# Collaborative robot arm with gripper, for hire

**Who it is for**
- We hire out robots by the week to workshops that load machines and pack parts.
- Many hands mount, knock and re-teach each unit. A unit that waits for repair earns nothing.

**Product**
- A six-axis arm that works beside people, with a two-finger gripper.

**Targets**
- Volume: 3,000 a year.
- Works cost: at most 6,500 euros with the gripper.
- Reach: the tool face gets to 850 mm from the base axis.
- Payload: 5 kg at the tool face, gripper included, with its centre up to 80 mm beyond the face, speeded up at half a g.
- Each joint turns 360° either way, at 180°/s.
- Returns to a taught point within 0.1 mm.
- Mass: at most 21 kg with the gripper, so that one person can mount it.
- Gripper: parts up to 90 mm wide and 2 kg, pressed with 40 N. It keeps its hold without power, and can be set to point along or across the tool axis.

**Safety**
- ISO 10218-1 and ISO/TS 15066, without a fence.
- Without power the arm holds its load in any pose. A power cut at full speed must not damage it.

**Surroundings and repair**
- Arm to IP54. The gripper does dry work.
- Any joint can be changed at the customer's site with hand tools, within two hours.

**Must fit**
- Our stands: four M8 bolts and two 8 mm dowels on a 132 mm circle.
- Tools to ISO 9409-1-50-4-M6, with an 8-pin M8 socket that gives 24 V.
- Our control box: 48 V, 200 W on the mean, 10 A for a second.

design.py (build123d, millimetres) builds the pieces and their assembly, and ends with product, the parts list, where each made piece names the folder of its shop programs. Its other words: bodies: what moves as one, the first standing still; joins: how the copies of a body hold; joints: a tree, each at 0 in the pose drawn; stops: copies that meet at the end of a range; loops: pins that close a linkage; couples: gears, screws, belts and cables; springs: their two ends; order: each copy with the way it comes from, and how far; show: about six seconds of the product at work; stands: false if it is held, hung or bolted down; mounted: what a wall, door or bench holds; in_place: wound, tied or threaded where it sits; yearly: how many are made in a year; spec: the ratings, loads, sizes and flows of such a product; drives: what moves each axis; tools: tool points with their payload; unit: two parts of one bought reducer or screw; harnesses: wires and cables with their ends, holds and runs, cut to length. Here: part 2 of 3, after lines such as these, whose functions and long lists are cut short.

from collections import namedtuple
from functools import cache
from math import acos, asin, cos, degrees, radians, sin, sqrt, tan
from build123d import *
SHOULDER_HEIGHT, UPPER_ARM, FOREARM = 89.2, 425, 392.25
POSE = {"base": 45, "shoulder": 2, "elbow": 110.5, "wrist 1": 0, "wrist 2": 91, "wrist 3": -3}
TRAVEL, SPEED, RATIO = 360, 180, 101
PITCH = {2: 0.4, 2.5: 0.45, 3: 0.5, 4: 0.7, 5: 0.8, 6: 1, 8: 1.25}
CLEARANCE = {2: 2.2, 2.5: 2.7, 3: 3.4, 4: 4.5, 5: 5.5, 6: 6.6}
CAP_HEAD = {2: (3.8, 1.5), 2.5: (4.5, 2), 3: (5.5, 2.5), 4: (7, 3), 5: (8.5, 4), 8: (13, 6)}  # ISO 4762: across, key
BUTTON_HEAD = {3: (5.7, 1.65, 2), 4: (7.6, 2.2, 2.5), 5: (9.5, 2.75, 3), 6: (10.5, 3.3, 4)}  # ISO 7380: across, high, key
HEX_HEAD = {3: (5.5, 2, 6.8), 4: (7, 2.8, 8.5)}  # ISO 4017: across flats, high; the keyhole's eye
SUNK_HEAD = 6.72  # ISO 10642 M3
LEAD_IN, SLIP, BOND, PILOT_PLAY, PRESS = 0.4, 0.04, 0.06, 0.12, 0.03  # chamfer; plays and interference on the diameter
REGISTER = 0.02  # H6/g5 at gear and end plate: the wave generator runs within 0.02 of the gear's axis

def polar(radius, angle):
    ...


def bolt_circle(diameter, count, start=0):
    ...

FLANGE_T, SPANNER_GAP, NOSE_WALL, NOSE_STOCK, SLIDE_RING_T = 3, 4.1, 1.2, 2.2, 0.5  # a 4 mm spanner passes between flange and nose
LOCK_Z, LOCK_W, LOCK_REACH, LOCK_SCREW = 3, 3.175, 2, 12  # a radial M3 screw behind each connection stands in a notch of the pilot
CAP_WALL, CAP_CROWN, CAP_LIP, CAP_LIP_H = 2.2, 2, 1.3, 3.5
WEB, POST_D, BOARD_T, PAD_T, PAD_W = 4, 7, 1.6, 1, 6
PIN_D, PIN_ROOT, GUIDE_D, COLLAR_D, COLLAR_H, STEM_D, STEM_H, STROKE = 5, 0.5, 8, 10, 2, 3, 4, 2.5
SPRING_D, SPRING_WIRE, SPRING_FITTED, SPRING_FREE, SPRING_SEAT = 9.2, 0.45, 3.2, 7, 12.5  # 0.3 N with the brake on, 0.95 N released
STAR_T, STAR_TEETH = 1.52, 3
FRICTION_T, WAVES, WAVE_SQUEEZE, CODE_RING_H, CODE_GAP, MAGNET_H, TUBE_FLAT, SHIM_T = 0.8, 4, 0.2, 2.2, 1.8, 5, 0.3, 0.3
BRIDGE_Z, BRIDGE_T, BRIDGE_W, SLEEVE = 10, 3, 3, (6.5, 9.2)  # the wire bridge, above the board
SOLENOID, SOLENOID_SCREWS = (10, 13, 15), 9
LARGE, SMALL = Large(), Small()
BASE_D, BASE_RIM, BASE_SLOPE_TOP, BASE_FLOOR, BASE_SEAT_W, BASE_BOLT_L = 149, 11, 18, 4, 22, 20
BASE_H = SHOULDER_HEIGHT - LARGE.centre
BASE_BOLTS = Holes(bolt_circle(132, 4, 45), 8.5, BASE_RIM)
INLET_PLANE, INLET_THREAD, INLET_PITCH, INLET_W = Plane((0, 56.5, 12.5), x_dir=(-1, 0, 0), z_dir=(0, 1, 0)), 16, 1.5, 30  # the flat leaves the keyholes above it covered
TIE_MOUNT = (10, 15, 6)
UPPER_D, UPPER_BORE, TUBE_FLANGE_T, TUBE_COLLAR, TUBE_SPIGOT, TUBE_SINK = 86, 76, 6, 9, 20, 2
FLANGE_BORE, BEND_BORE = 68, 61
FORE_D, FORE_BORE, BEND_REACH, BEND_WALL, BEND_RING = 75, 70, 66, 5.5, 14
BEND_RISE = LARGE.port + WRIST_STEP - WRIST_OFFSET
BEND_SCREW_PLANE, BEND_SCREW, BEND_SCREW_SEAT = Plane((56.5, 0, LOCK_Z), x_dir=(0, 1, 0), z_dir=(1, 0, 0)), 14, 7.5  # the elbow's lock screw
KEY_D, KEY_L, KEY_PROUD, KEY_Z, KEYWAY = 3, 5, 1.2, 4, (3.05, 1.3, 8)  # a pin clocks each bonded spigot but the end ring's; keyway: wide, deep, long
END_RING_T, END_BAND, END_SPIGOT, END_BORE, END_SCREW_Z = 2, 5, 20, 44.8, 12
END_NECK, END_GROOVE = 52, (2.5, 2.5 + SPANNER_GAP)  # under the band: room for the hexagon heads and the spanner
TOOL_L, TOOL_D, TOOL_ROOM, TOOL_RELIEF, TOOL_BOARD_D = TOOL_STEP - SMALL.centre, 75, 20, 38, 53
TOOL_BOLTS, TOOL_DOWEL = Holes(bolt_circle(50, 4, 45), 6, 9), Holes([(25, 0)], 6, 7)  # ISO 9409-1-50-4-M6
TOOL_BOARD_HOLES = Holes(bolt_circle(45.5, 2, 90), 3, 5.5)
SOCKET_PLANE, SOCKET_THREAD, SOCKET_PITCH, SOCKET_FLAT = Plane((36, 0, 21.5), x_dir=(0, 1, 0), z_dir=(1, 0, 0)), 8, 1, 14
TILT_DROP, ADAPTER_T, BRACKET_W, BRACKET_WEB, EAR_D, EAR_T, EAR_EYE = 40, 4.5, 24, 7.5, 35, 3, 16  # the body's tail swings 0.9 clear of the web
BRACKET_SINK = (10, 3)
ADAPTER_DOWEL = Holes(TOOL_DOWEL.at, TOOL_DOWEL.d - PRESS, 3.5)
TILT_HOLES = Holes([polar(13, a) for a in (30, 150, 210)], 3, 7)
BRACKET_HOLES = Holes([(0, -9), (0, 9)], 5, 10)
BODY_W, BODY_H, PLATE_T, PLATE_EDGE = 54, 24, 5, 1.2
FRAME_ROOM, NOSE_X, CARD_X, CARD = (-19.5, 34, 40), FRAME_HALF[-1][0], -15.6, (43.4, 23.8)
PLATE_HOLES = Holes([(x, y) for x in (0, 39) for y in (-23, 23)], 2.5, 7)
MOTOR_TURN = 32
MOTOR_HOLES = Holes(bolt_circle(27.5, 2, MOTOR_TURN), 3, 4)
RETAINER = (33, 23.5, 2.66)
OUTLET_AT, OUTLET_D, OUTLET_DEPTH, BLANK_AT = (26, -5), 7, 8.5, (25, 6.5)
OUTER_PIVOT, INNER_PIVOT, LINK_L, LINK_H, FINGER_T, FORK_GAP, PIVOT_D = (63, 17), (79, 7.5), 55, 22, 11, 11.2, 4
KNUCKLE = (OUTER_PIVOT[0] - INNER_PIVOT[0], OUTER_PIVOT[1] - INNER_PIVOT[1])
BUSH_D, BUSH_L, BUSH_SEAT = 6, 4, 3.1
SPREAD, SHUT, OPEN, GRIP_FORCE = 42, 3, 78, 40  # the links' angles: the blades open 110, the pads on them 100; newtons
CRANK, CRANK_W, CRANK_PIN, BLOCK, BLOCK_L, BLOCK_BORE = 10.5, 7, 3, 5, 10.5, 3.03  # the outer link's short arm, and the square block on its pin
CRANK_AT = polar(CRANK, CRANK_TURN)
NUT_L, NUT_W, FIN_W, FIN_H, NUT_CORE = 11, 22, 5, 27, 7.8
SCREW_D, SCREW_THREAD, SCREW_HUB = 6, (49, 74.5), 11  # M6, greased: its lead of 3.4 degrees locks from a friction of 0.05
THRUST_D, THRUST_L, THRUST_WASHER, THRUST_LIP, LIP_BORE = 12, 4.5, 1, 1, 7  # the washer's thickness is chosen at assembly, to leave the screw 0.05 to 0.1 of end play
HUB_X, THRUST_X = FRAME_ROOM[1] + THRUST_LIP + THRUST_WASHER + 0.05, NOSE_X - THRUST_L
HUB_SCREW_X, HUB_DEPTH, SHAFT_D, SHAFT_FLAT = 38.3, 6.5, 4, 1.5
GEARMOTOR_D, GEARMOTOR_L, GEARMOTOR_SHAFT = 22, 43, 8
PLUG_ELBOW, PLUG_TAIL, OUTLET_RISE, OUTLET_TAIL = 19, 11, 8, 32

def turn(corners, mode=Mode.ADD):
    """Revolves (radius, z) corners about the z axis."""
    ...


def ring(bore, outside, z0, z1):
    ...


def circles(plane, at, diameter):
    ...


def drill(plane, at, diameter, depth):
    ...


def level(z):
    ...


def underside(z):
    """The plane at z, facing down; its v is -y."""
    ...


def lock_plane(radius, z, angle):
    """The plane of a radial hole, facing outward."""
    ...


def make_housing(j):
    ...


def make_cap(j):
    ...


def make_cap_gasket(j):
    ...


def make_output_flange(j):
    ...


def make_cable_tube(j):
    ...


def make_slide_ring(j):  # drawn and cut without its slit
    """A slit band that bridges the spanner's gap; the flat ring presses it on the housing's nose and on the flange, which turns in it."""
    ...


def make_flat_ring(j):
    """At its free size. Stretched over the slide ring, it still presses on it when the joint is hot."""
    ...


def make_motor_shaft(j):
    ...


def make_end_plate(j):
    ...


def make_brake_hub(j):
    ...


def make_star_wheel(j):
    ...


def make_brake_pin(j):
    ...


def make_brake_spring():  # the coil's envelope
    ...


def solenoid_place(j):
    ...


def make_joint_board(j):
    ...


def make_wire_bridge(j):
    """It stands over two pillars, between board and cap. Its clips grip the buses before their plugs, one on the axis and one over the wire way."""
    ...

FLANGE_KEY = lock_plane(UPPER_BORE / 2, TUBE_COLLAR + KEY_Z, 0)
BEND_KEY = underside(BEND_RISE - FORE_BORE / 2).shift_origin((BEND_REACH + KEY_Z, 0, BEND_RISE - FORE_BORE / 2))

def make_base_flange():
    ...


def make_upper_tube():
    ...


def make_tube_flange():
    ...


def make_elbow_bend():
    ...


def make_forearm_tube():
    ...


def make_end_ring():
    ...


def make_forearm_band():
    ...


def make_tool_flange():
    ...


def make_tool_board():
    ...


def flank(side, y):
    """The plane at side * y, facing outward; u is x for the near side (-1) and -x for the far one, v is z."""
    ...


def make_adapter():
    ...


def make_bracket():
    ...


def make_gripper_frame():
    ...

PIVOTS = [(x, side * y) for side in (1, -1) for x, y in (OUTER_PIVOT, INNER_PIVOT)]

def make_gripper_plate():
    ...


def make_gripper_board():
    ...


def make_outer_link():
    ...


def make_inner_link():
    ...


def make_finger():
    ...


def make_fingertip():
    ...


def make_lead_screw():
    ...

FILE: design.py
def make_drive_nut():
    """Its fins run in the plates, and a slot in each arm takes a crank's block."""
    with BuildPart() as nut:
        Box(NUT_L, NUT_W, FINGER_T)
        with Locations(*((0, side * (NUT_CORE + NUT_W) / 2) for side in (-1, 1))):
            Box(BLOCK + 2 * SLIP, NUT_W, FINGER_T, mode=Mode.SUBTRACT)
        Box(NUT_L, FIN_W, FIN_H)
        drill(Plane.YZ.offset(NUT_L / 2), [(0, 0)], SCREW_D, NUT_L)
    return nut.part


def make_crank_block():
    with BuildPart() as block:
        Box(BLOCK, BLOCK, BLOCK_L)
        drill(level(BLOCK_L / 2), [(0, 0)], BLOCK_BORE, BLOCK_L)
    return block.part


def make_bearing_retainer():
    """Gripping pulls the lead screw outward with up to 600 N: thrust bearing, this plate and its two screws take that to the frame."""
    with BuildPart() as retainer:
        with BuildSketch():
            RectangleRounded(*RETAINER[:2], 3)
        extrude(amount=RETAINER[2])
        drill(level(RETAINER[2]), [(0, 0)], CLEARANCE[SCREW_D], RETAINER[2])
        drill(level(RETAINER[2]), MOTOR_HOLES.at, CLEARANCE[3], RETAINER[2])
    return retainer.part


# ================================================================ bought parts
def hexagon(z, across):
    with BuildSketch(level(z)) as sketch:
        RegularPolygon(across / 2, 6, major_radius=False)
    return sketch.sketch


def make_cap_screw(d, length):
    across, key = CAP_HEAD[d]
    with BuildPart() as screw:
        turn([(0, -length), (d / 2, -length, -min(0.12 * d, 0.6)), (d / 2, 0), (across / 2, 0), (across / 2, d, -0.09 * d), (0, d)])
        extrude(hexagon(d, key), -0.55 * d, mode=Mode.SUBTRACT)
    return screw.part


def make_button_screw(d, length):
    across, high, key = BUTTON_HEAD[d]
    with BuildPart() as screw:
        with BuildSketch(Plane.XZ):
            with BuildLine():
                Polyline((0.62 * key, high), (0, high), (0, -length), (0.38 * d, -length), (d / 2, 0.12 * d - length), (d / 2, 0), (across / 2, 0), (across / 2, 0.15 * high))
                RadiusArc((0.62 * key, high), (across / 2, 0.15 * high), 0.6 * across)
            make_face()
        revolve(axis=Axis.Z)
        extrude(hexagon(high, key), -0.6 * high, mode=Mode.SUBTRACT)
    return screw.part


def make_hexagon_screw(d, length):
    with BuildPart() as screw:
        turn([(0, -length), (d / 2, -length, -0.12 * d), (d / 2, 0), (0, 0)])
        extrude(hexagon(0, HEX_HEAD[d][0]), HEX_HEAD[d][1])
    return screw.part


def make_sunk_screw(length):
    with BuildPart() as screw:
        turn([(0, -length), (1.5, -length, -0.3), (1.5, 1.5 - SUNK_HEAD / 2), (SUNK_HEAD / 2, 0), (0, 0)])
        extrude(hexagon(0, 2), -1.1, mode=Mode.SUBTRACT)
    return screw.part


def make_set_screw(length):  # ISO 4026 M3
    with BuildPart() as screw:
        turn([(0, -length), (1.5, -length, -0.36), (1.5, 0), (0, 0)])
        extrude(hexagon(0, 1.5), -1.5, mode=Mode.SUBTRACT)
    return screw.part


def make_dowel(d, length):
    with BuildPart() as dowel:
        turn([(0, 0), (d / 2, 0, -0.3), (d / 2, length, -0.3), (0, length)])
    return dowel.part


def make_sleeve(bore, outside, length):
    """Bushes, bearing rings, washers and encoder rings."""
    with BuildPart() as sleeve:
        turn(ring(bore, outside, 0, length))
        if length > 2:
            chamfer(sleeve.edges().filter_by(GeomType.CIRCLE), 0.3 if outside - bore > 1.9 else 0.2)
    return sleeve.part


def make_pin_guide(j):
    with BuildPart() as guide:
        turn([(PIN_D / 2, -j.guide_l), (GUIDE_D / 2, -j.guide_l, -LEAD_IN), (GUIDE_D / 2, 0), (PIN_D / 2, 0, -PIN_ROOT - 0.2)])
    return guide.part


def make_inner_ring(b):
    return make_sleeve(b.bore, b.inner, b.width)


def make_outer_ring(b):
    return make_sleeve(b.inner + 0.1, b.outside, b.width)


def make_shim(b):
    """Its thickness is chosen at assembly, to leave the shaft 0.05 of end play."""
    return make_sleeve(b.outside - 4, b.outside - 0.2, SHIM_T)


def make_wave_washer(j):  # its nested turns as one
    lift = (j.wave_h + WAVE_SQUEEZE - j.wave_t) / 2
    rims = [Edge.make_spline([(*polar(d / 2, a), lift * (1 - cos(radians(WAVES * a)))) for a in range(0, 360, 15)], periodic=True, parameters=list(range(25)))
            for d in (j.hub_d + 0.3, j.clutch_d - 0.5)]
    with BuildPart() as washer:
        add(Solid.extrude(Face.make_surface_from_curves(*rims), (0, 0, j.wave_t)))
    return washer.part


def make_retaining_ring(j):
    with BuildPart() as circlip:
        turn(ring(j.ring_groove, j.ring_d, 0, j.ring_t))
        Box(j.ring_d, 2, 2 * j.ring_t, align=(Align.MIN, Align.CENTER, Align.CENTER), mode=Mode.SUBTRACT)
    return circlip.part


def make_magnet_ring(j):
    with BuildPart() as magnet:
        add(make_sleeve(j.magnet_bore, j.magnet_d, MAGNET_H))
        drill(Plane.YZ.offset(j.magnet_d / 2), [(0, MAGNET_H / 2)], 3, j.magnet_d / 2)
    return magnet.part


def make_pillar(length):
    with BuildPart() as pillar:
        extrude(hexagon(0, 5.5), length)
        turn([(0, -6), (1.5, -6, -0.3), (1.5, 0), (0, 0)])
        drill(level(length), [(0, 0)], 3, 8)
    return pillar.part


def raceway(j, play):
    """The crossed rollers' envelope, from below upward."""
    r, middle = j.spline_d / 2 + 2.5 + play, (j.race_z + 4 + j.seat - j.brim) / 2
    return [(r, middle - 2.2), (r + 2.2, middle), (r, middle + 2.2)]


def make_main_bearing_outer(j):
    race, top, seal = raceway(j, 0.04), j.seat - j.brim, j.spline_d / 2 + 3.5
    with BuildPart() as outer:
        turn([((j.gear_d - REGISTER) / 2, top), ((j.gear_d - REGISTER) / 2, j.race_z, -0.3), (seal, j.race_z), (seal, j.race_z + 3), (race[0][0], j.race_z + 3), *race, (race[0][0], top)])
        drill(level(top), j.gear_bolts, CLEARANCE[j.screw], j.gear_l)
    return outer.part


def make_main_bearing_inner(j):
    race, top = raceway(j, 0), j.seat - j.brim - 0.5
    with BuildPart() as inner:
        turn([(j.flex_d / 2 + 1, top), (j.flex_d / 2 + 1, j.race_z - 1), (j.spline_d / 2, j.race_z - 1), (j.spline_d / 2, j.race_z + 3.5), (race[0][0], j.race_z + 3.5), *race, (race[0][0], top)])
    return inner.part


def make_circular_spline(j):
    with BuildPart() as spline:
        turn([(j.flex_d / 2 + 0.05, j.gear_z), (j.spline_d / 2, j.gear_z, -0.5), (j.spline_d / 2, j.race_z - 1), (j.flex_d / 2 + 0.05, j.race_z - 1)])
        drill(underside(j.gear_z), *j.spline_holes)
    return spline.part


def make_flexspline(j):  # drawn round and without its teeth
    cup, hat, brim, rim = j.flex_d / 2, j.seat - 1.2, j.spline_d / 2 + 4, (j.gear_d - REGISTER) / 2
    with BuildPart() as flex:
        turn([(cup - 0.4, j.gear_z + 0.5), (cup, j.gear_z + 0.5), (cup, hat - 0.4), (brim, hat - 0.4), (brim, j.seat - j.brim), (rim, j.seat - j.brim),
              (rim, j.seat, -0.5), (brim, j.seat), (brim, hat), (cup - 0.4, hat)])
        drill(level(j.seat), j.gear_bolts, CLEARANCE[j.screw], j.brim)
    return flex.part


def make_wave_generator(j):  # oval cam and flexible bearing as one round piece
    bore, cam, foot = (j.bearing.bore - 1) / 2, j.flex_d / 2 - 0.45, j.gear_z + 1
    with BuildPart() as wave:
        turn([(bore, foot), (cam, foot, -0.3), (cam, j.race_z, -0.3), (bore + 3, j.race_z), (bore + 3, j.wave_top), (bore, j.wave_top)])
    return wave.part


def make_stator(j):
    with BuildPart() as stator:
        turn(ring(j.stator_bore, j.stator_d - SLIP, j.stack_z, j.stack_z + j.stack))
        turn([(*c, 2) for c in ring(j.stator_bore + 4, j.stator_d - 4, j.stack_z - j.winding, j.stack_z + j.stack + j.winding)])
        with BuildSketch(level(j.stack_z)):
            with PolarLocations(j.stator_bore / 2, 18):
                Rectangle(3, 1.5)
        extrude(amount=j.stack, mode=Mode.SUBTRACT)
    return stator.part


def make_rotor(j):
    with BuildPart() as rotor:
        turn(ring(j.rotor_bore, j.stator_bore - 1, j.stack_z, j.stack_z + j.stack))
        with BuildSketch(level(j.stack_z)):
            with PolarLocations(j.stator_bore / 2, 16):
                Rectangle(5, 0.8)
        extrude(amount=j.stack, mode=Mode.SUBTRACT)
    return rotor.part


def make_solenoid():
    with BuildPart() as coil:
        Box(*SOLENOID, align=(Align.CENTER, Align.CENTER, Align.MIN))
        drill(level(SOLENOID[2]), [(0, 0)], 2.1, SOLENOID[2])
        drill(level(11 + STROKE), [(0, 0)], 5.1, 9.2 + STROKE)
        drill(underside(0), bolt_circle(SOLENOID_SCREWS, 2, 90), 2, 4.5)
    return coil.part


def make_plunger():
    """Its tail stands out, so that the brake can be released by hand."""
    reach = SMALL.board_top - SMALL.collar_z - COLLAR_H - STEM_H
    with BuildPart() as plunger:
        turn([(0, -reach), (1, -reach, -0.3), (1, 2), (2.5, 2), (2.5, 11), (1, 11), (1, SOLENOID[2] + 0.5), (0, SOLENOID[2] + 0.5)])
    return plunger.part


def make_thermal_pad(j):
    with BuildPart() as pad:
        with BuildSketch():
            SlotOverall(j.land[2], PAD_W, rotation=90)
        extrude(amount=PAD_T)
    return pad.part


def make_gearmotor():
    with BuildPart() as motor:
        turn([(0, -GEARMOTOR_L), (GEARMOTOR_D / 2, -GEARMOTOR_L, 1), (GEARMOTOR_D / 2, 0), (0, 0)])
        with BuildSketch():
            SlotOverall(33.5, 11, rotation=MOTOR_TURN)
        extrude(amount=-MOTOR_HOLES.depth)
        drill(Plane.XY, *MOTOR_HOLES)
        drill(Plane.XY, [(0, 0)], 4.1, 8)
    return motor.part


def make_gearmotor_shaft():
    with BuildPart() as shaft:
        turn([(0, -8), ((SHAFT_D - SLIP) / 2, -8), ((SHAFT_D - SLIP) / 2, GEARMOTOR_SHAFT, -0.3), (0, GEARMOTOR_SHAFT)])
        with Locations((0, SHAFT_FLAT, 2)):
            Box(SHAFT_D, 1, GEARMOTOR_SHAFT, align=(Align.CENTER, Align.MIN, Align.MIN), mode=Mode.SUBTRACT)
    return shaft.part


def make_base_connector():
    with BuildPart() as inlet:
        turn([(0, -12), (INLET_THREAD / 2, -12, -0.8), (INLET_THREAD / 2, 0), (6, 0), (6, 16, -0.5), (4.2, 16), (4.2, 7), (0, 7)])
        extrude(hexagon(0, 18), 4)
        extrude(circles(level(7), bolt_circle(5, 4, 45), 1.5), 7)
    return inlet.part


def make_wire_bushing(j):
    """It keeps the twisting wires off the cable tube's rim; slit, and 4% over size."""
    shank, bore = 0.52 * j.tube_bore, j.tube_bore / 4 + 1.25
    with BuildPart() as bushing:
        turn([(bore, -8, 0.4), (shank, -8, -LEAD_IN), (shank, 0), (shank + 1.5, 0), (shank + 1.5, 1.5, 0.5), (bore, 1.5, 1.4)])
        Box(j.tube_bore, 0.3, 20, align=(Align.MIN, Align.CENTER, Align.CENTER), mode=Mode.SUBTRACT)
    return bushing.part


def make_tie_mount(bore=None):
    """In a bore, its foam tape takes the curve."""
    with BuildPart() as mount:
        Box(*TIE_MOUNT, align=(Align.CENTER, Align.CENTER, Align.MIN))
        chamfer(mount.edges().group_by(Axis.Z)[-1], 1.5)
        with Locations((0, 0, TIE_MOUNT[2] / 2)):
            Box(TIE_MOUNT[0], 4, 2, mode=Mode.SUBTRACT)
        if bore:
            extrude(circles(Plane.XZ, [(0, bore / 2)], bore), TIE_MOUNT[1], both=True, mode=Mode.INTERSECT)
    return mount.part


def make_tool_socket():
    with BuildPart() as socket:
        turn([(0, -9), (SOCKET_THREAD / 2, -9, -0.5), (SOCKET_THREAD / 2, 7, -0.5), (0, 7)])
        extrude(hexagon(0, 10), 1.5)
    return socket.part


def make_tool_plug():
    with BuildPart() as plug:
        turn([(0, 7), (4.2, 7), (4.2, PLUG_ELBOW + 4, 2.5), (0, PLUG_ELBOW + 4)])
        extrude(circles(Plane.YZ, [(0, PLUG_ELBOW)], 7), PLUG_TAIL, taper=4)
    return plug.part


def make_plug_nut():
    with BuildPart() as nut:
        turn([(4, 2), (5, 2, -0.3), (5, 9.5, -0.3), (4.2, 9.5), (4.2, 7), (4, 7)])
    return nut.part


def make_cable_outlet():
    """Its barb catches behind the frame's wall."""
    r = OUTLET_D / 2 + 0.1
    with BuildPart() as outlet:
        turn([(0, -OUTLET_DEPTH), (r - 0.5, -OUTLET_DEPTH), (r + 0.6, -TILT_HOLES.depth), (r, -TILT_HOLES.depth), (r, 0), (6, 0), (6, OUTLET_RISE + 4.5, 3), (0, OUTLET_RISE + 4.5)])
        extrude(circles(Plane.YZ, [(0, OUTLET_RISE)], 8), -OUTLET_TAIL, taper=1.5)
    return outlet.part


# ================================================================ places
Unit = namedtuple("Unit", "name size number housing output stator_on output_on")
LINKS = ["base", "shoulder link", "upper arm", "forearm", "wrist 1 link", "wrist 2 link", "tool"]
OVER = Rot(180, 0, 0)


def port_of(place, j):
    """A housing's port face: z outward, x toward the cap."""
    return place * Plane((j.port, 0, j.centre), x_dir=(0, 0, 1), z_dir=(1, 0, 0)).location


def ported_on(face, j):
    """The place of a housing whose port lies against that face from below."""
    return face * port_of(Pos(), j).inverse()


def spin(name, way=1):
    return Rot(0, 0, way * POSE[name])


TABLE = Pos(0, 0, BASE_BOLT_L - BASE_RIM)  # the mounting face: the bolts reach this far into the table
INLET, TIE_MOUNT_PLACE = TABLE * INLET_PLANE.location, TABLE * Pos(0, 22, BASE_FLOOR)
OUT_1 = TABLE * Pos(0, 0, BASE_H)
HOUSING_1 = OUT_1 * spin("base")
OUT_2 = port_of(HOUSING_1, LARGE)
HOUSING_2 = OUT_2 * spin("shoulder")
TUBE_FOOT = port_of(HOUSING_2, LARGE)
TUBE_HEAD = TUBE_FOOT * Pos(0, 0, UPPER_ARM - 2 * LARGE.port) * OVER
HOUSING_3 = ported_on(TUBE_HEAD, LARGE)
OUT_3 = HOUSING_3 * spin("elbow")
BEND = OUT_3 * Rot(0, 0, 180) * OVER
FORE_END = BEND * Plane((FOREARM - SMALL.port, 0, BEND_RISE), x_dir=(0, 0, 1), z_dir=(-1, 0, 0)).location
END_RING = FORE_END * Rot(0, 0, 180)
HOUSING_4 = ported_on(FORE_END, SMALL)
OUT_4 = HOUSING_4 * spin("wrist 1")
HOUSING_5 = ported_on(OUT_4, SMALL)
OUT_5 = HOUSING_5 * spin("wrist 2")
HOUSING_6 = ported_on(OUT_5, SMALL)
OUT_6 = HOUSING_6 * spin("wrist 3")
TOOL = OUT_6 * Rot(0, 0, 180) * Pos(0, 0, -TOOL_L)
TOOL_BOARD = TOOL * Pos(0, 0, TOOL_L - TOOL_ROOM)
SOCKET = TOOL * SOCKET_PLANE.location
PLUG = SOCKET * Rot(0, 0, -35)
HAND = TOOL * Pos(0, 0, -TILT_DROP)
SIDES = {"left": HAND, "right": HAND * OVER}
SPINDLE = HAND * Plane.YZ.location
CARD_PLACE = SPINDLE * Pos(0, 0, CARD_X)
OUTLET = HAND * flank(-1, BODY_W / 2).location * Pos(*OUTLET_AT) * Rot(0, 0, 12)
OUTER_LINKS = [side * Pos(*OUTER_PIVOT) * Rot(0, 0, SPREAD) for side in SIDES.values()]
INNER_LINKS = [side * Pos(*INNER_PIVOT) * Rot(0, 0, SPREAD) for side in SIDES.values()]
FINGERS = [link * Pos(LINK_L, 0) * Rot(0, 0, -SPREAD) for link in INNER_LINKS]
LOCKS = [face * lock_plane(j.lock_r + LOCK_SCREW, -LOCK_Z, 180).location
         for j, faces in ((LARGE, (OUT_1, OUT_2, TUBE_FOOT, TUBE_HEAD)), (SMALL, (FORE_END, OUT_4, OUT_5, OUT_6))) for face in faces]
KEYS = [TUBE_FOOT * FLANGE_KEY.location, TUBE_HEAD * FLANGE_KEY.location, BEND * BEND_KEY.location]
TUBE_TIES = [face * lock_plane(-FLANGE_BORE / 2, 15, 0).location for face in (TUBE_FOOT, TUBE_HEAD)]
BEND_TIE = BEND * Pos(BEND_REACH + TUBE_SPIGOT / 2, 0, BEND_RISE + BEND_BORE / 2) * OVER * Rot(0, 0, -90)
UNITS = [Unit("base", LARGE, 1, HOUSING_1, OUT_1, LINKS[1], LINKS[0]), Unit("shoulder", LARGE, 2, HOUSING_2, OUT_2, LINKS[2], LINKS[1]),
         Unit("elbow", LARGE, 3, HOUSING_3, OUT_3, LINKS[2], LINKS[3]), Unit("wrist 1", SMALL, 1, HOUSING_4, OUT_4, LINKS[3], LINKS[4]),
         Unit("wrist 2", SMALL, 2, HOUSING_5, OUT_5, LINKS[4], LINKS[5]), Unit("wrist 3", SMALL, 3, HOUSING_6, OUT_6, LINKS[5], LINKS[6])]


def spread(places, piece, z=0, at=((0, 0),)):
    return [place * Pos(x, y, z) * piece for place in places for x, y in at]


def housed(j, piece, z=0, at=((0, 0),), place=Pos()):
    return spread([u.housing * place for u in UNITS if u.size is j], piece, z, at)


def driven(j, piece, z=0, at=((0, 0),)):
    return spread([u.output for u in UNITS if u.size is j], piece, z, at)


def shaft_bearings(j, piece):
    return [u.housing * Pos(0, 0, z) * piece for u in UNITS if u.size is j for z in (j.front_z, j.plate_z)]


def friction_washers(j):
    washer = make_sleeve(j.hub_d + 0.1, j.clutch_d, FRICTION_T)
    return [u.housing * Pos(0, 0, z) * washer for u in UNITS if u.size is j for z in (j.star_z + STAR_T, j.star_z - FRICTION_T)]


def at_brakes(piece, z=0):
    return [u.housing * Pos(*u.size.pin_at, u.size.collar_z + z) * piece for u in UNITS]


def at_solenoids(piece, place=Pos(), at=((0, 0),)):
    return spread([u.housing * solenoid_place(u.size) * place for u in UNITS], piece, 0, at)


def in_caps(piece):
    return [u.housing * Pos(*at, u.size.board_top + pillar + CAP_WALL) * piece for u in UNITS for at, pillar in zip(u.size.post_holes.at, u.size.pillars)]


if __name__ == "__main__":
    L, S = LARGE, SMALL
    assembly = Compound(children=[
        TABLE * make_base_flange(),  # Base flange-1
        *spread([TABLE], make_cap_screw(8, BASE_BOLT_L), BASE_RIM, BASE_BOLTS.at),  # Base bolt
        INLET * make_base_connector(),  # Base connector-1
        TIE_MOUNT_PLACE * make_tie_mount(),  # Tie mount-1
        *housed(L, make_housing(L)),  # Large housing
        *housed(L, make_cap(L)),  # Large cap
        *housed(L, make_cap_gasket(L), place=L.rim_plane.location),  # Large cap gasket
        *housed(L, make_slide_ring(L)),  # Large slide ring
        *housed(L, make_flat_ring(L)),  # Large flat ring
        *driven(L, make_output_flange(L)),  # Large output flange
        *driven(L, make_cable_tube(L)),  # Large cable tube
        *driven(L, make_hexagon_screw(L.screw, L.port_holes.depth + 2), FLANGE_T, L.port_holes.at),  # Large connection screw
        *driven(L, OVER * make_cap_screw(L.screw, L.flange_screw), 0, L.spline_holes.at),  # Large spline screw
        *driven(L, make_circular_spline(L)),  # Large circular spline
        *driven(L, make_main_bearing_inner(L)),  # Large main bearing inner
        *housed(L, make_main_bearing_outer(L)),  # Large main bearing outer
        *housed(L, make_flexspline(L)),  # Large flexspline
        *housed(L, make_wave_generator(L)),  # Large wave generator
        *housed(L, make_sleeve(L.spline_d, L.spline_d + 7.2, 3), L.race_z),  # Large output seal
        *housed(L, OVER * make_cap_screw(L.screw, L.gear_screw), L.race_z, L.gear_holes.at),  # Large gear screw
        *housed(L, make_stator(L)),  # Large stator
        *housed(L, make_rotor(L)),  # Large rotor
        *housed(L, make_motor_shaft(L)),  # Large motor shaft
        *shaft_bearings(L, make_outer_ring(L.bearing)),  # Large shaft bearing outer
        *shaft_bearings(L, make_inner_ring(L.bearing)),  # Large shaft bearing inner
        *housed(L, make_shim(L.bearing), L.plate_z + L.bearing.width),  # Large bearing shim
        *housed(L, make_end_plate(L)),  # Large end plate
        *housed(L, make_cap_screw(3, 10), L.deck + WEB, L.plate_holes.at),  # Large plate screw
        *housed(L, make_brake_hub(L)),  # Large brake hub
        *housed(L, make_outer_ring(L.tube_bearing), L.hub_top - L.tube_bearing.width),  # Large tube bearing outer
        *driven(L, make_inner_ring(L.tube_bearing), L.hub_top - L.tube_bearing.width),  # Large tube bearing inner
        *housed(L, make_star_wheel(L), L.star_z, place=Rot(0, 0, L.pin_angle + 180 / STAR_TEETH)),  # Large star wheel
        *friction_washers(L),  # Large friction washer
        *housed(L, make_wave_washer(L), L.wave_z),  # Large wave washer
        *housed(L, make_retaining_ring(L), L.ring_z),  # Large retaining ring
        *housed(L, make_sleeve(L.hub_d, L.hub_d + 7, CODE_RING_H), L.code_z),  # Large code ring
        *housed(L, make_thermal_pad(L), L.board_z - PAD_T, [(L.land[0], 0)], Rot(0, 0, L.land[1])),  # Large thermal pad
        *housed(L, make_joint_board(L), L.board_z),  # Large board
        *driven(L, make_magnet_ring(L), L.magnet_z),  # Large magnet ring
        *driven(L, L.magnet_screw * make_set_screw(5), L.magnet_z),  # Large magnet screw
        *driven(L, make_wire_bushing(L), L.tube_top),  # Large wire bushing
        *housed(L, make_wire_bridge(L), L.board_top),  # Large wire bridge
        *housed(S, make_housing(S)),  # Small housing
        *housed(S, make_cap(S)),  # Small cap
        *housed(S, make_cap_gasket(S), place=S.rim_plane.location),  # Small cap gasket
        *housed(S, make_slide_ring(S)),  # Small slide ring
        *housed(S, make_flat_ring(S)),  # Small flat ring
        *driven(S, make_output_flange(S)),  # Small output flange
        *driven(S, make_cable_tube(S)),  # Small cable tube
        *driven(S, make_hexagon_screw(S.screw, S.port_holes.depth + 2), FLANGE_T, S.port_holes.at),  # Small connection screw
        *driven(S, OVER * make_cap_screw(S.screw, S.flange_screw), 0, S.spline_holes.at),  # Small spline screw
        *driven(S, make_circular_spline(S)),  # Small circular spline
        *driven(S, make_main_bearing_inner(S)),  # Small main bearing inner
        *housed(S, make_main_bearing_outer(S)),  # Small main bearing outer
        *housed(S, make_flexspline(S)),  # Small flexspline
        *housed(S, make_wave_generator(S)),  # Small wave generator
        *housed(S, make_sleeve(S.spline_d, S.spline_d + 7.2, 3), S.race_z),  # Small output seal
        *housed(S, OVER * make_cap_screw(S.screw, S.gear_screw), S.race_z, S.gear_holes.at),  # Small gear screw
        *housed(S, make_stator(S)),  # Small stator
        *housed(S, make_rotor(S)),  # Small rotor
        *housed(S, make_motor_shaft(S)),  # Small motor shaft
        *shaft_bearings(S, make_outer_ring(S.bearing)),  # Small shaft bearing outer
        *shaft_bearings(S, make_inner_ring(S.bearing)),  # Small shaft bearing inner
        *housed(S, make_shim(S.bearing), S.plate_z + S.bearing.width),  # Small bearing shim
        *housed(S, make_end_plate(S)),  # Small end plate
        *housed(S, make_cap_screw(3, 10), S.deck + WEB, S.plate_holes.at),  # Small plate screw
        *housed(S, make_brake_hub(S)),  # Small brake hub
        *housed(S, make_outer_ring(S.tube_bearing), S.hub_top - S.tube_bearing.width),  # Small tube bearing outer
        *driven(S, make_inner_ring(S.tube_bearing), S.hub_top - S.tube_bearing.width),  # Small tube bearing inner
        *housed(S, make_star_wheel(S), S.star_z, place=Rot(0, 0, S.pin_angle + 180 / STAR_TEETH)),  # Small star wheel
        *friction_washers(S),  # Small friction washer
        *housed(S, make_wave_washer(S), S.wave_z),  # Small wave washer
        *housed(S, make_retaining_ring(S), S.ring_z),  # Small retaining ring
        *housed(S, make_sleeve(S.hub_d, S.hub_d + 7, CODE_RING_H), S.code_z),  # Small code ring
        *housed(S, make_thermal_pad(S), S.board_z - PAD_T, [(S.land[0], 0)], Rot(0, 0, S.land[1])),  # Small thermal pad
        *housed(S, make_joint_board(S), S.board_z),  # Small board
        *driven(S, make_magnet_ring(S), S.magnet_z),  # Small magnet ring
        *driven(S, S.magnet_screw * make_set_screw(5), S.magnet_z),  # Small magnet screw
        *driven(S, make_wire_bushing(S), S.tube_top),  # Small wire bushing
        *housed(S, make_wire_bridge(S), S.board_top),  # Small wire bridge
        *housed(L, make_pillar(L.pillars[0]), L.board_top, L.post_holes.at[::3]),  # Large tall pillar
        *housed(L, make_pillar(L.pillars[1]), L.board_top, L.post_holes.at[1:3]),  # Large pillar
        *housed(S, make_pillar(S.pillars[0]), S.board_top, S.post_holes.at),  # Small pillar
        *housed(L, make_brake_pin(L), L.collar_z, [L.pin_at]),  # Large brake pin
        *housed(L, make_pin_guide(L), L.collar_z, [L.pin_at]),  # Large pin guide
        *housed(S, make_brake_pin(S), S.collar_z, [S.pin_at]),  # Small brake pin
        *housed(S, make_pin_guide(S), S.collar_z, [S.pin_at]),  # Small pin guide
        *at_brakes(make_brake_spring(), -SPRING_FITTED),  # Brake spring
        *at_solenoids(make_solenoid()),  # Solenoid
        *at_solenoids(make_plunger()),  # Plunger
        *at_solenoids(make_cap_screw(2, 5), Pos(0, 0, -BOARD_T) * OVER, bolt_circle(SOLENOID_SCREWS, 2, 90)),  # Solenoid screw
        *in_caps(make_button_screw(3, 8)),  # Cap screw
        *spread([TUBE_FOOT, TUBE_HEAD], make_tube_flange()),  # Tube flange
        *spread([TUBE_FOOT, TUBE_HEAD], make_cap_screw(4, 12), TUBE_FLANGE_T - TUBE_SINK, L.port_holes.at),  # Tube screw
        TUBE_FOOT * Pos(0, 0, TUBE_COLLAR) * make_upper_tube(),  # Upper tube-1
        *spread(TUBE_TIES, make_tie_mount(FLANGE_BORE)),  # Tube tie mount
        BEND * make_elbow_bend(),  # Elbow bend-1
        BEND_TIE * make_tie_mount(BEND_BORE),  # Bend tie mount-1
        BEND * BEND_SCREW_PLANE.location * make_cap_screw(3, BEND_SCREW),  # Bend screw-1
        *spread(LOCKS, make_set_screw(LOCK_SCREW)),  # Lock screw
        *spread(KEYS, make_dowel(KEY_D, KEY_L), KEY_PROUD - KEY_L),  # Key pin
        END_RING * Pos(0, 0, END_RING_T + END_BAND) * make_forearm_tube(),  # Forearm tube-1
        END_RING * make_end_ring(),  # End ring-1
        END_RING * make_forearm_band(),  # Forearm band-1
        *spread([END_RING], make_hexagon_screw(3, 8), END_GROOVE[0], S.port_holes.at),  # End ring screw
        END_RING * Pos(FORE_D / 2, 0, END_SCREW_Z) * Rot(0, 90, 0) * make_sunk_screw(10),  # Forearm screw-1
        TOOL * make_tool_flange(),  # Tool flange-1
        TOOL_BOARD * make_tool_board(),  # Tool board-1
        *spread([TOOL_BOARD], make_cap_screw(3, 6), BOARD_T, TOOL_BOARD_HOLES.at),  # Tool board screw
        SOCKET * make_tool_socket(),  # Tool socket-1
        PLUG * make_tool_plug(),  # Tool plug-1
        PLUG * make_plug_nut(),  # Plug nut-1
        TOOL * make_adapter(),  # Adapter-1
        *spread([TOOL], make_dowel(6, 10), -ADAPTER_DOWEL.depth, TOOL_DOWEL.at),  # Adapter dowel
        *spread([TOOL * OVER], make_button_screw(6, 12), ADAPTER_T, TOOL_BOLTS.at),  # Adapter screw
        HAND * make_bracket(),  # Bracket-1
        *spread([TOOL * OVER], make_button_screw(5, 12), ADAPTER_T + BRACKET_WEB - BRACKET_SINK[1], BRACKET_HOLES.at),  # Bracket screw
        *spread([HAND * flank(side, BODY_W / 2).location for side in (-1, 1)], make_button_screw(3, 8), EAR_T, TILT_HOLES.at),  # Tilt screw
        HAND * make_gripper_frame(),  # Gripper frame-1
        *spread(SIDES.values(), make_gripper_plate(), BODY_H / 2),  # Gripper plate

        *spread(SIDES.values(), make_cap_screw(2.5, 8), (BODY_H + PLATE_T) / 2, PLATE_HOLES.at),  # Gripper screw
        *spread(SIDES.values(), make_sleeve(PIVOT_D + SLIP, BUSH_D + PRESS, BUSH_L), BODY_H / 2 + BUSH_SEAT - BUSH_L, PIVOTS),  # Pivot bush
        OUTLET * make_cable_outlet(),  # Cable outlet-1
        HAND * flank(-1, BODY_W / 2).location * Pos(*BLANK_AT) * make_cap_screw(5, 6),  # Blanking screw-1
        CARD_PLACE * make_gripper_board(),  # Gripper board-1
        SPINDLE * Pos(0, 0, FRAME_ROOM[1]) * make_gearmotor(),  # Gearmotor-1
        SPINDLE * Pos(0, 0, FRAME_ROOM[1]) * make_gearmotor_shaft(),  # Gearmotor shaft-1
        *spread([SPINDLE], make_button_screw(3, 20), NOSE_X + RETAINER[2], MOTOR_HOLES.at),  # Gearmotor screw
        SPINDLE * Pos(0, 0, NOSE_X) * make_bearing_retainer(),  # Bearing retainer-1
        SPINDLE * Pos(0, 0, FRAME_ROOM[1] + THRUST_LIP) * make_sleeve(6, THRUST_D, THRUST_WASHER),  # Thrust washer-1
        SPINDLE * make_lead_screw(),  # Lead screw-1
        SPINDLE * Pos(0, SHAFT_FLAT + 4, HUB_SCREW_X) * Rot(-90, 0, 0) * make_set_screw(4),  # Hub screw-1
        SPINDLE * Pos(0, 0, THRUST_X) * make_sleeve(SCREW_D, THRUST_D - 0.2, THRUST_L / 2),  # Thrust bearing inner-1
        SPINDLE * Pos(0, 0, THRUST_X + THRUST_L / 2) * make_sleeve(SCREW_D + 0.2, THRUST_D, THRUST_L / 2),  # Thrust bearing outer-1
        HAND * Pos(OUTER_PIVOT[0], 0) * make_drive_nut(),  # Drive nut-1
        *spread(SIDES.values(), make_crank_block(), 0, [(OUTER_PIVOT[0], OUTER_PIVOT[1] - CRANK)]),  # Crank block
        *spread(OUTER_LINKS, make_outer_link()),  # Outer link
        *spread(INNER_LINKS, make_inner_link()),  # Inner link
        *spread(OUTER_LINKS + INNER_LINKS, make_dowel(PIVOT_D, 30), -15),  # Pivot pin
        *spread(OUTER_LINKS + INNER_LINKS, make_dowel(PIVOT_D, LINK_H), -LINK_H / 2, [(LINK_L, 0)]),  # Knuckle pin
        *spread(OUTER_LINKS, make_dowel(CRANK_PIN, LINK_H), -LINK_H / 2, [CRANK_AT]),  # Drive pin
        *spread(FINGERS, make_finger()),  # Finger
        *spread(FINGERS, make_sleeve(PIVOT_D + SLIP, BUSH_D + PRESS, 10), -5, [KNUCKLE, (0, 0)]),  # Finger bush
        *spread(FINGERS, make_fingertip()),  # Fingertip
    ])


# ================================================================ the product
def point(place, x=0, y=0, z=0):
    return [round(v, 4) for v in (place * Pos(x, y, z)).position]


def way(place, x=0, y=0, z=1):
    return [round(v, 7) for v in (place * Pos(x, y, z)).position - place.position]


def copies(name, count, first=1):
    return [f"{name}-{first + k}" for k in range(count)]


def part(u, name):
    """That joint's copy of a piece."""
    return parts(u, name, 1)[0]


def parts(u, name, count):
    """Names with a capital are common to both joint sizes."""
    if name[0].isupper():
        return copies(name, count, UNITS.index(u) * count + 1)
    return copies(f"{u.size.name} {name}", count, (u.number - 1) * count + 1)


def pillars(u):
    return parts(u, "tall pillar", 2) + parts(u, "pillar", 2) if u.size is LARGE else parts(u, "pillar", 3)


def cap_screws(u):
    return copies("Cap screw", len(u.size.pillars), 1 + sum(len(v.size.pillars) for v in UNITS[:UNITS.index(u)]))


def thread(d, start, end, male=False, pitch=None):
    return {"male": male, "d": d, "pitch": pitch or PITCH[d], "from": list(start), "to": list(end)}


def made(name, material, finish, **more):
    return {name: {"folder": name.lower().replace(" ", "_"), "material": material, "finish": finish, **more}}


def bought(name, what, **more):
    return {name: {"bought": what, **more}}


def put(names, place, z=1, travel=40, **more):
    return {"put": [names] if isinstance(names, str) else names, "from": way(place, 0, 0, z), "travel": travel, **more}


ALLOY, HARD_ALLOY, DIE_CAST, GREY, BLUE, BRIGHT = "aluminium 6061-T6", "aluminium 7075-T6", "aluminium A380", "#686765 paint", "#a3c6e2 plastic", "aluminium"


def joint_pieces(j):
    n, large = j.name, j is LARGE
    gear = f"strain wave reducer, hat type with crossed roller bearing, size {25 if large else 14}, 200 and 202 teeth, {j.peak} N m peak, {j.momentary} N m momentary"
    motor = f"frameless servo motor {j.stator_d} x {j.stack}, 48 V, " + ("1.4 N m at 10 A rms, 3.5 N m peak, 12 V per 1000 rpm" if large else "0.25 N m at 2 A rms, 0.8 N m peak, 10.7 V per 1000 rpm")
    gear_grams = (480, 470, 250, 130, 110) if large else (135, 140, 42, 35, 38)
    shaft_bearing, tube_bearing = ("sealed ball bearing {}-2RS C3, {} x {} x {}".format(*b) for b in (j.bearing, j.tube_bearing))  # C3, as both rings sit tight; their lips keep the grease in the gear
    steel, springy = {"material": "steel", "finish": "steel"}, {"material": "spring steel", "finish": "blackened steel", "flexible": True}
    return {
        **made(f"{n} housing", DIE_CAST, GREY), **made(f"{n} cap", "PP", BLUE), **made(f"{n} cap gasket", "foam", "black rubber"),
        **made(f"{n} output flange", HARD_ALLOY, BRIGHT), **made(f"{n} cable tube", ALLOY, BRIGHT), **made(f"{n} wire bridge", "PA6", "black plastic"),
        **made(f"{n} slide ring", "PTFE", "white plastic", flexible=True), **made(f"{n} flat ring", "rubber NBR", "black rubber"),
        **made(f"{n} motor shaft", "alloy steel 42CrMo4", "steel"), **made(f"{n} brake pin", "alloy steel 42CrMo4", "steel"), **made(f"{n} end plate", DIE_CAST, BRIGHT),
        **made(f"{n} brake hub", "steel C45", "steel"), **made(f"{n} star wheel", "steel C45", "blackened steel"), **made(f"{n} board", "FR4", "green plastic"),
        **bought(f"{n} main bearing outer", gear, grams=gear_grams[0], **steel), **bought(f"{n} main bearing inner", gear, grams=gear_grams[1], **steel),
        **bought(f"{n} circular spline", gear, grams=gear_grams[2], **steel, threads=[thread(j.screw, (*p, j.gear_z), (*p, j.race_z - 1)) for p in j.spline_holes.at]),
        **bought(f"{n} flexspline", gear, grams=gear_grams[3], **steel), **bought(f"{n} wave generator", gear, grams=gear_grams[4], **steel),
        **bought(f"{n} output seal", f"shaft seal {j.spline_d} x {j.spline_d + 7} x 3, NBR", material="rubber NBR", finish="black rubber"),
        **bought(f"{n} stator", motor, grams=590 if large else 125, material="steel", finish="copper"),
        **bought(f"{n} rotor", motor, grams=170 if large else 34, material="steel", finish="blackened steel"),
        **bought(f"{n} shaft bearing outer", shaft_bearing, **steel), **bought(f"{n} shaft bearing inner", shaft_bearing, **steel),
        **bought(f"{n} tube bearing outer", tube_bearing, **steel), **bought(f"{n} tube bearing inner", tube_bearing, **steel),
        **bought(f"{n} wave washer", f"nested wave spring washer {j.hub_d} x {j.clutch_d}, {j.wave_free} mm free, {j.clutch_newtons} N at {j.wave_h} mm", **springy),
        **bought(f"{n} retaining ring", f"circlip without lugs for a DIN 471 groove, {j.hub_d} x {j.ring_t}", **springy),
        **bought(f"{n} friction washer", f"oil-filled sintered bronze washer {j.hub_d} x {j.clutch_d} x {FRICTION_T}", material="sintered bronze", finish="bronze"),
        **bought(f"{n} pin guide", f"hardened steel guide bush {PIN_D} x {GUIDE_D} x {j.guide_l}", **steel),
        **bought(f"{n} bearing shim", f"shim washer for a {j.bearing.outside} mm bearing seat, 0.1 to 0.5 mm", **steel),
        **bought(f"{n} code ring", f"reflective encoder ring {j.hub_d} x {j.hub_d + 7}", material="aluminium", finish="chrome"),
        **bought(f"{n} magnet ring", f"absolute encoder magnet ring on a set screw hub, {j.magnet_bore} x {j.magnet_d}", material="aluminium", finish="black plastic", grams=8 if large else 5,
                 threads=[thread(3, (j.magnet_d / 2, 0, MAGNET_H / 2), (j.magnet_bore / 2, 0, MAGNET_H / 2))]),
        **bought(f"{n} magnet screw", "ISO4026 M3x5"),
        **bought(f"{n} wire bushing", f"slit wire bushing for a {j.tube_bore} mm hole", material="TPE", finish="black rubber"),
        **bought(f"{n} thermal pad", f"self-adhesive thermal gap pad {j.land[2]} x {PAD_W} x {PAD_T}", material="silicone", finish="#c9a0a8 plastic"),
        **bought(f"{n} gear screw", f"ISO4762 M{j.screw}x{j.gear_screw}"), **bought(f"{n} spline screw", f"ISO4762 M{j.screw}x{j.flange_screw}"),
        **bought(f"{n} connection screw", f"ISO4017 M{j.screw}x{j.port_holes.depth + 2}"), **bought(f"{n} plate screw", "ISO4762 M3x10"),
    }


def pillar_piece(name, length):
    return bought(name, f"hexagon spacer M3 x {length}, male and female", material="brass", finish="brass",
                  threads=[thread(3, (0, 0, 0), (0, 0, -6), True), thread(3, (0, 0, length), (0, 0, length - 8))])


def joint_bodies(u):
    j = u.size
    fixed = ["housing", "cap", "cap gasket", "slide ring", "flat ring", "end plate", "board", "main bearing outer", "flexspline", "output seal", "stator", "bearing shim", "thermal pad",
             "pin guide", "wire bridge", "Solenoid", "Brake spring"]
    turning = ["motor shaft", "brake hub", "wave generator", "rotor", "tube bearing outer", "wave washer", "retaining ring", "code ring"]
    output = ["output flange", "cable tube", "main bearing inner", "circular spline", "tube bearing inner", "magnet ring", "magnet screw", "wire bushing"]
    return {u.stator_on: [part(u, n) for n in fixed] + parts(u, "shaft bearing outer", 2) + parts(u, "gear screw", j.count) + parts(u, "plate screw", 4) + pillars(u)
            + parts(u, "Solenoid screw", 2) + cap_screws(u),
            u.output_on: [part(u, n) for n in output] + parts(u, "spline screw", j.spline_count) + parts(u, "connection screw", j.count),
            f"{u.name} rotor": [part(u, n) for n in turning] + parts(u, "shaft bearing inner", 2) + parts(u, "friction washer", 2),
            f"{u.name} star wheel": [part(u, "star wheel")],
            f"{u.name} brake": [part(u, "brake pin"), part(u, "Plunger")]}


def joint_joins(u):
    """Screws into metal take thread locker. Gear and connection screws are class 10.9, M4 at 3 N m and M3 at 1.3 N m:
    their friction holds 310 N m in a large joint and 57 N m in a small one, more than the clutch lets through."""
    outer, inner = parts(u, "shaft bearing outer", 2), parts(u, "shaft bearing inner", 2)
    pairs = [("stator", "housing", "glue"), ("rotor", "motor shaft", "glue"), ("wave generator", "motor shaft", "press"),
             ("brake hub", "motor shaft", "press"), ("code ring", "brake hub", "glue"), ("cable tube", "output flange", "press"), ("output seal", "main bearing outer", "press"),
             ("tube bearing outer", "brake hub", "press"), ("tube bearing inner", "cable tube", "press"), ("flat ring", "slide ring", "press"),
             ("thermal pad", "end plate", "glue"), ("wire bushing", "cable tube", "press"), ("pin guide", "end plate", "press"), ("retaining ring", "brake hub", "snap")]
    return ([[part(u, a), part(u, b), how] for a, b, how in pairs] + [[ring, part(u, "motor shaft"), "press"] for ring in inner]
            + [[outer[0], part(u, "housing"), "press"], [outer[1], part(u, "end plate"), "press"]])


def joint_axes(u):
    """The star wheel slips between its bronze washers when the brake pin catches it at speed: above the drive's peak, under the gear's momentary limit."""
    k, h = UNITS.index(u), u.housing
    return [{"name": u.name, "type": "hinge", "on": LINKS[k], "moves": LINKS[k + 1], "at": point(h, z=u.size.centre), "axis": way(h),
             "range": [-TRAVEL - POSE[u.name], TRAVEL - POSE[u.name]]},  # the joint's own; the program keeps a folded arm from meeting itself
            {"name": f"{u.name} rotor", "type": "hinge", "on": u.stator_on, "moves": f"{u.name} rotor", "at": point(h, z=u.size.centre), "axis": way(h)},
            {"name": f"{u.name} brake", "type": "slide", "on": u.stator_on, "moves": f"{u.name} brake", "at": point(h, *u.size.pin_at, u.size.collar_z), "axis": way(h), "range": [0, STROKE]},
            {"name": f"{u.name} slip clutch", "type": "hinge", "on": f"{u.name} rotor", "moves": f"{u.name} star wheel", "at": point(h, z=u.size.star_z), "axis": way(h),
             "holds_by": [parts(u, "friction washer", 2)[1], part(u, "star wheel")]}]


def joint_steps(u):
    """A joint is built and run in on its own; its cap waits until the bus is plugged in. The tube bearing is pressed into the bare hub, which stands on the anvil.
    The clutch is tried for its slip torque and pressed on by the hub's rim while the shaft's foot can still be backed up; the wave generator is then pressed on
    against that rim. As the cable tube enters its bearing, a sleeve backs the inner ring from the open cap end, so no force passes the balls."""
    j, h = u.size, u.housing
    front, rear = map(list, zip(parts(u, "shaft bearing outer", 2), parts(u, "shaft bearing inner", 2)))
    upper, lower = parts(u, "friction washer", 2)

    def above(*names):
        return [put(part(u, n) if isinstance(n, str) else n, h, 1, j.top) for n in names]

    def below(*names):
        return [put(part(u, n) if isinstance(n, str) else n, h, -1, j.top) for n in names]

    return {"group": u.name, "steps": [
        {"group": f"{u.name} end plate", "steps": [{"put": [part(u, "end plate")]}, *above("pin guide")]},
        {"group": f"{u.name} clutch", "steps": [{"put": [part(u, "brake hub")]}, *above([part(u, "tube bearing outer"), part(u, "tube bearing inner")]),
                                                *below([upper], "star wheel", [lower], "wave washer", "retaining ring")]},
        {"put": [part(u, "housing")]}, *above(front, "stator", "motor shaft", "rotor", rear, "bearing shim", [f"@{u.name} end plate"], parts(u, "plate screw", 4)),
        *above("Brake spring", "brake pin", [f"@{u.name} clutch"]),
        *below([part(u, n) for n in ("main bearing outer", "main bearing inner", "circular spline", "flexspline", "wave generator")], parts(u, "gear screw", j.count), "output seal"),
        {"group": f"{u.name} output", "steps": [{"put": [part(u, "output flange")]}, *above("cable tube")]}, *below([f"@{u.name} output"], parts(u, "spline screw", j.spline_count)),
        *above("code ring", "thermal pad"),
        {"group": f"{u.name} board", "steps": [{"put": [part(u, "board")]}, *above([part(u, "Solenoid"), part(u, "Plunger")]), *below(parts(u, "Solenoid screw", 2))]},
        {"group": f"{u.name} magnet", "steps": [{"put": [part(u, "magnet ring")]}, put(part(u, "magnet screw"), u.output * j.magnet_screw)]},
        *above([f"@{u.name} board"], pillars(u), [f"@{u.name} magnet"], "wire bushing")]}


def start_screws(u):
    return put(parts(u, "connection screw", u.size.count), u.output)


def twist_on(u, group, z, face=None):
    """The keyholes go over the started screws and are twisted home; an open spanner tightens each from outside, before the rings cover the gap."""
    face = face or u.output
    return put(f"@{group}", face, z, 30, turn={"at": point(face), "axis": way(face), "angle": -z * u.size.twist})


def lock(k):
    return put(f"Lock screw-{k}", LOCKS[k - 1], travel=LOCK_SCREW + 4)


def close_joint(u):
    """The slit slide ring is wrapped round the gap, and the flat ring is stretched over it."""
    return [{"put": [part(u, "slide ring")], "in_place": "wound"}, {"put": [part(u, "flat ring")], "in_place": "opened"},
            *(put(names, u.housing, 1, 60) for names in (part(u, "wire bridge"), part(u, "cap gasket"), part(u, "cap"), cap_screws(u)))]


def spigot(name, k, mount, place):
    """Key pin and tie mount go in before the tube is bonded on."""
    return {"group": name, "steps": [{"put": [name]}, put(f"Key pin-{k}", KEYS[k - 1]), {"put": [mount], "path": [way(place, z=10), way(place, 0, 40, 0)]}]}


def tube_screws(flange, first):
    """Each comes in from the side, along the tube."""
    return [{"put": [f"Tube screw-{k}"], "path": [way(flange, z=60), way(flange, 3 * x, 3 * y, 0)]} for k, (x, y) in enumerate(LARGE.port_holes.at, first)]


def finger_axes(k, side):
    outer, inner = OUTER_LINKS[k], INNER_LINKS[k]
    return [{"name": f"{side} outer link", "type": "hinge", "on": "tool", "moves": f"{side} outer link", "at": point(outer), "axis": way(outer)},
            {"name": f"{side} inner link", "type": "hinge", "on": "tool", "moves": f"{side} inner link", "at": point(inner), "axis": way(inner)},
            {"name": f"{side} finger", "type": "hinge", "on": f"{side} outer link", "moves": f"{side} finger", "at": point(outer, LINK_L), "axis": way(outer)},
            {"name": f"{side} block", "type": "slide", "on": "nut", "moves": f"{side} block", "at": point(outer, *CRANK_AT), "axis": way(SIDES[side], 0, 1, 0)}]


def all_bodies():
    bodies = {
        "base": ["Base flange-1", "Base connector-1", "Tie mount-1", "Lock screw-1", *copies("Base bolt", 4)],
        "shoulder link": ["Lock screw-2"], "wrist 1 link": ["Lock screw-6"], "wrist 2 link": ["Lock screw-7"],
        "upper arm": ["Upper tube-1", *copies("Tube flange", 2), *copies("Tube screw", 2 * LARGE.count), *copies("Key pin", 2), *copies("Tube tie mount", 2),
                      *copies("Lock screw", 2, 3)],
        "forearm": ["Elbow bend-1", "Bend screw-1", "Forearm tube-1", "End ring-1", "Forearm band-1", "Forearm screw-1", "Key pin-3", "Bend tie mount-1", "Lock screw-5",
                    *copies("End ring screw", SMALL.count)],
        "tool": ["Tool flange-1", "Tool board-1", "Tool socket-1", "Tool plug-1", "Plug nut-1", "Adapter-1", "Adapter dowel-1", "Bracket-1", "Gripper frame-1", "Cable outlet-1",
                 "Blanking screw-1", "Gripper board-1", "Gearmotor-1", "Thrust bearing outer-1", "Thrust washer-1", "Bearing retainer-1", "Lock screw-8",
                 *copies("Tool board screw", 2), *copies("Adapter screw", 4), *copies("Bracket screw", 2),
                 *copies("Tilt screw", 6), *copies("Gripper plate", 2), *copies("Gripper screw", 8), *copies("Pivot bush", 8), *copies("Gearmotor screw", 2)],
        "lead screw": ["Lead screw-1", "Gearmotor shaft-1", "Thrust bearing inner-1", "Hub screw-1"], "nut": ["Drive nut-1"]}
    for k, side in enumerate(SIDES, 1):
        bodies[f"{side} outer link"] = [f"{name}-{k}" for name in ("Outer link", "Pivot pin", "Knuckle pin", "Drive pin")]
        bodies[f"{side} block"] = [f"Crank block-{k}"]
        bodies[f"{side} inner link"] = [f"Inner link-{k}", f"Pivot pin-{k + 2}", f"Knuckle pin-{k + 2}"]
        bodies[f"{side} finger"] = [f"Finger-{k}", f"Fingertip-{k}", *copies("Finger bush", 2, 2 * k - 1)]
    for u in UNITS:
        for name, members in joint_bodies(u).items():
            bodies.setdefault(name, []).extend(members)
    return bodies


def gripper_steps():
    near, steps = HAND * flank(-1, 0).location, []
    for k, (side, place) in enumerate(SIDES.items(), 1):
        finger, outer, inner = FINGERS[k - 1], OUTER_LINKS[k - 1], INNER_LINKS[k - 1]
        steps += [{"group": f"{side} plate", "steps": [{"put": [f"Gripper plate-{k}"]}, put(copies("Pivot bush", 4, 4 * k - 3), place, -1)]},
                  {"group": f"{side} finger", "steps": [
                      {"put": [f"Finger-{k}"]}, put(copies("Finger bush", 2, 2 * k - 1), finger), put(f"Fingertip-{k}", finger * Plane.XZ.location),
                      put(f"Outer link-{k}", outer * Plane.YZ.location, -1), put(f"Knuckle pin-{k}", finger),
                      put(f"Inner link-{k}", inner * Plane.YZ.location, -1), put(f"Knuckle pin-{k + 2}", finger),
                      put(f"Crank block-{k}", outer * Plane.YZ.location, -1), put([f"Pivot pin-{k}", f"Pivot pin-{k + 2}", f"Drive pin-{k}"], finger)]}]
    return {"group": "gripper", "steps": [
        {"put": ["Gripper frame-1"]}, {"put": ["Gearmotor-1", "Gearmotor shaft-1"], "path": [way(HAND, -GEARMOTOR_SHAFT - 1, 0, 0), way(HAND, 0, 0, 40)]},
        put("Thrust washer-1", SPINDLE), put("Lead screw-1", SPINDLE), put("Hub screw-1", HAND), put(["Thrust bearing outer-1", "Thrust bearing inner-1"], SPINDLE),
        put("Bearing retainer-1", SPINDLE), put(copies("Gearmotor screw", 2), SPINDLE), put("Drive nut-1", SPINDLE),
        put("Cable outlet-1", near), put("Blanking screw-1", near), put("Gripper board-1", HAND), *steps,
        *({"put": [f"@{side} finger"], "path": [way(place, 0, 8, 0), way(place, 30, 15, 0)]} for side, place in SIDES.items()),
        put("@right plate", SIDES["right"]), put(copies("Gripper screw", 4, 5), SIDES["right"]), put("@left plate", HAND), put(copies("Gripper screw", 4), HAND)]}


BASE, SHOULDER, ELBOW, WRIST_1, WRIST_2, WRIST_3 = UNITS
NUT_TRAVEL = [CRANK * sin(radians(angle - SPREAD)) for angle in (SHUT, OPEN)]
GRIP = [360 * x / PITCH[SCREW_D] for x in NUT_TRAVEL]
SOLENOID_NAME, PLUG_NAME = "push solenoid 12 V 1.5 W, 2.5 mm stroke", "M8 angled plug, 8 pins, moulded on"
GEARMOTOR_NAME, THRUST_NAME = "DC gear motor 22 mm with Hall encoder, 24 V 13 W, 0.4 N m at 0.55 A, 250 rpm", "thrust ball bearing F6-12M, 6 x 12 x 4.5, 2.2 kN static"


# Supply: 48 V from the control box's 600 W unit, through the base connector and on from board to board with an RS-485 pair. The controller plans
# The box's slow 5 A breaker guards the AWG20 and AWG22 wires; a slow 2 A fuse on each wrist board guards the thinner ones behind it.
# The stop button opens the box's contactors and leaves its braking resistor across the arm. Under 38.8 V each board's converter stops by itself, and
# a motor at full speed makes only 36.4 V: gate drivers and solenoids go dead without any program, and every brake pin rises into its star wheel.
# Each joint board makes 12 V (gate drivers, solenoid) and 3.3 V. Its inverter feeds the motor at J3 and its brake switch the solenoid at J4.
# Homing: the magnet ring tells which of the motor's 101 turns it is, and the code ring's index, passed as the brake is freed, sets count and commutation.
# The joint's own turn is kept in flash. The tool board makes 24 V, 0.6 A, for the M8 socket; the gripper board's bridge feeds the gear motor.
def socket_of(u, ref):
    """A large board's two bus sockets are wired alike. On a wrist board the fused one, J2, is of another series."""
    return {"board": part(u, "board"), "ref": ref, **({"keyed": "black plug and socket"} if ref == "J2" and u.size is LARGE else {})}


def over_socket(u, ref, height):
    return point(u.housing, *polar(*u.size.sockets[ref]), u.size.board_top + height + (5 if u.size is LARGE else 0))


def clip(u, at):
    bridge = part(u, "wire bridge")
    return {"by": bridge, "at": point(u.housing, *at, u.size.board_top + BRIDGE_Z + BRIDGE_T / 2), "along": way(u.housing), "after": bridge}


def tie(mount, place):
    return {"tie": mount, "at": point(place, z=TIE_MOUNT[2] + 2.3), "along": way(place, 0, 1, 0)}


BusEnd = namedtuple("BusEnd", "end tail hold onward")


def tube_end(u, **more):
    """From the tube bus socket in an arch to the clip on the axis, and down to the output face. Only this end goes into its housing after threading."""
    j, (r, angle) = u.size, u.size.sockets["J2"]
    crest = j.board_top + (25.5 if j is LARGE else 21.5)
    arch = [point(u.housing, *polar(r / 2 * (1 + cos(radians(a))), angle), crest - r / 2 * (1 - sin(radians(a)))) for a in (45, 90, 135)]
    return BusEnd({**socket_of(u, "J2"), "fitted_in_place": True, **more}, [40 if j is LARGE else 35, *arch], clip(u, (0, 0)), [point(u.housing, z=j.tube_top - 10), point(u.housing, z=4)])


def port_end(u, **more):
    """From the port bus socket over to the clip, down the wire way and out through the port's window."""
    j, h = u.size, u.housing
    x, y = j.port_clip
    crest = point(h, *polar(j.r - 15, j.way - 22), j.board_top + (25 if j is LARGE else 21))
    return BusEnd({**socket_of(u, "J1"), **more}, [47 if j is LARGE else 35, over_socket(u, "J1", 14), crest], clip(u, j.port_clip),
                  [point(h, x + 3, 0.8 * y, j.deck + 3), point(h, j.port - 7, 0, j.centre + 1)])


def bus(name, after, a, b, lengths, amps, power, signal, plus="+48V", ties=(), twisted=()):
    """Four fine-stranded wires, held before each plug. Along a link they are twisted together; across a joint they lie loose, so that each twists about its own axis."""
    wires = [(plus, power + " red", amps), ("GND", power + " black", amps), ("BUS_A", signal + " white", 0.05), ("BUS_B", signal + " blue", 0.05)]
    runs = [{"via": [f"hold {k}", length, *a.onward * (k == 0), *b.onward[::-1] * (k == len(ties)), f"hold {k + 1}"], **({"cover": "twisted"} if k in twisted else {})}
            for k, length in enumerate(lengths)]
    return {"name": name, "after": after, "ends": {"a": a.end, "b": b.end}, "holds": {f"hold {k}": hold for k, hold in enumerate([a.hold, *ties, b.hold])},
            "runs": [["a", *a.tail, "hold 0"], *runs, ["b", *b.tail, f"hold {len(lengths)}"]],
            "wires": [[net, f"a.{pin}", f"b.{pin}", size, load] for pin, (net, size, load) in enumerate(wires, 1)]}


def leads(name, after, end, socket, via, wires):
    return {"name": name, "after": after, "ends": {"unit": {"by": "lead", **end}, "board": socket}, "runs": [["unit", *via, "board"]],
            "wires": [[net, f"unit.{pin}", f"board.{pin}", size, amps] for pin, (net, size, amps) in enumerate(wires, 1)]}


def joint_leads(u):
    j, h, coil = u.size, u.housing, u.housing * solenoid_place(u.size)
    size, amps = ("AWG16 PTFE", 10) if j is LARGE else ("AWG24 PTFE", 2)
    r, angle = j.way_r + (4 if j is LARGE else 2), j.way + 5
    motor = {"on": part(u, "stator"), "at": point(h, *polar(r, angle), j.stack_z + j.stack + j.winding), "out": way(h), "row": way(h, *polar(1, angle + 90), 0), "pitch": 2.4 if j is LARGE else 1.5}
    brake = {"on": part(u, "Solenoid"), "at": point(coil, 0, 4.5, SOLENOID[2]), "out": way(coil), "row": way(coil, 1, 0, 0), "pitch": 1.5}
    rise = [point(h, *polar(r + 1, angle), j.board_top + 6), point(h, *polar(r - 2, (angle + j.land[1]) / 2), j.board_top + (24 if j is LARGE else 19))]
    return [leads(f"{u.name} motor", part(u, "stator"), motor, {**socket_of(u, "J3"), "after": part(u, "wire bushing")}, [90 if j is LARGE else 75, *rise, over_socket(u, "J3", 14)],
                  [(phase, f"{size} {colour}", amps) for phase, colour in zip("UVW", ("brown", "orange", "yellow"))]),
            leads(f"{u.name} solenoid", part(u, "wire bushing"), brake, socket_of(u, "J4"), [40 if j is LARGE else 30], [("+12V", "AWG28 PTFE red", 0.13), ("BRAKE", "AWG28 PTFE grey", 0.13)])]
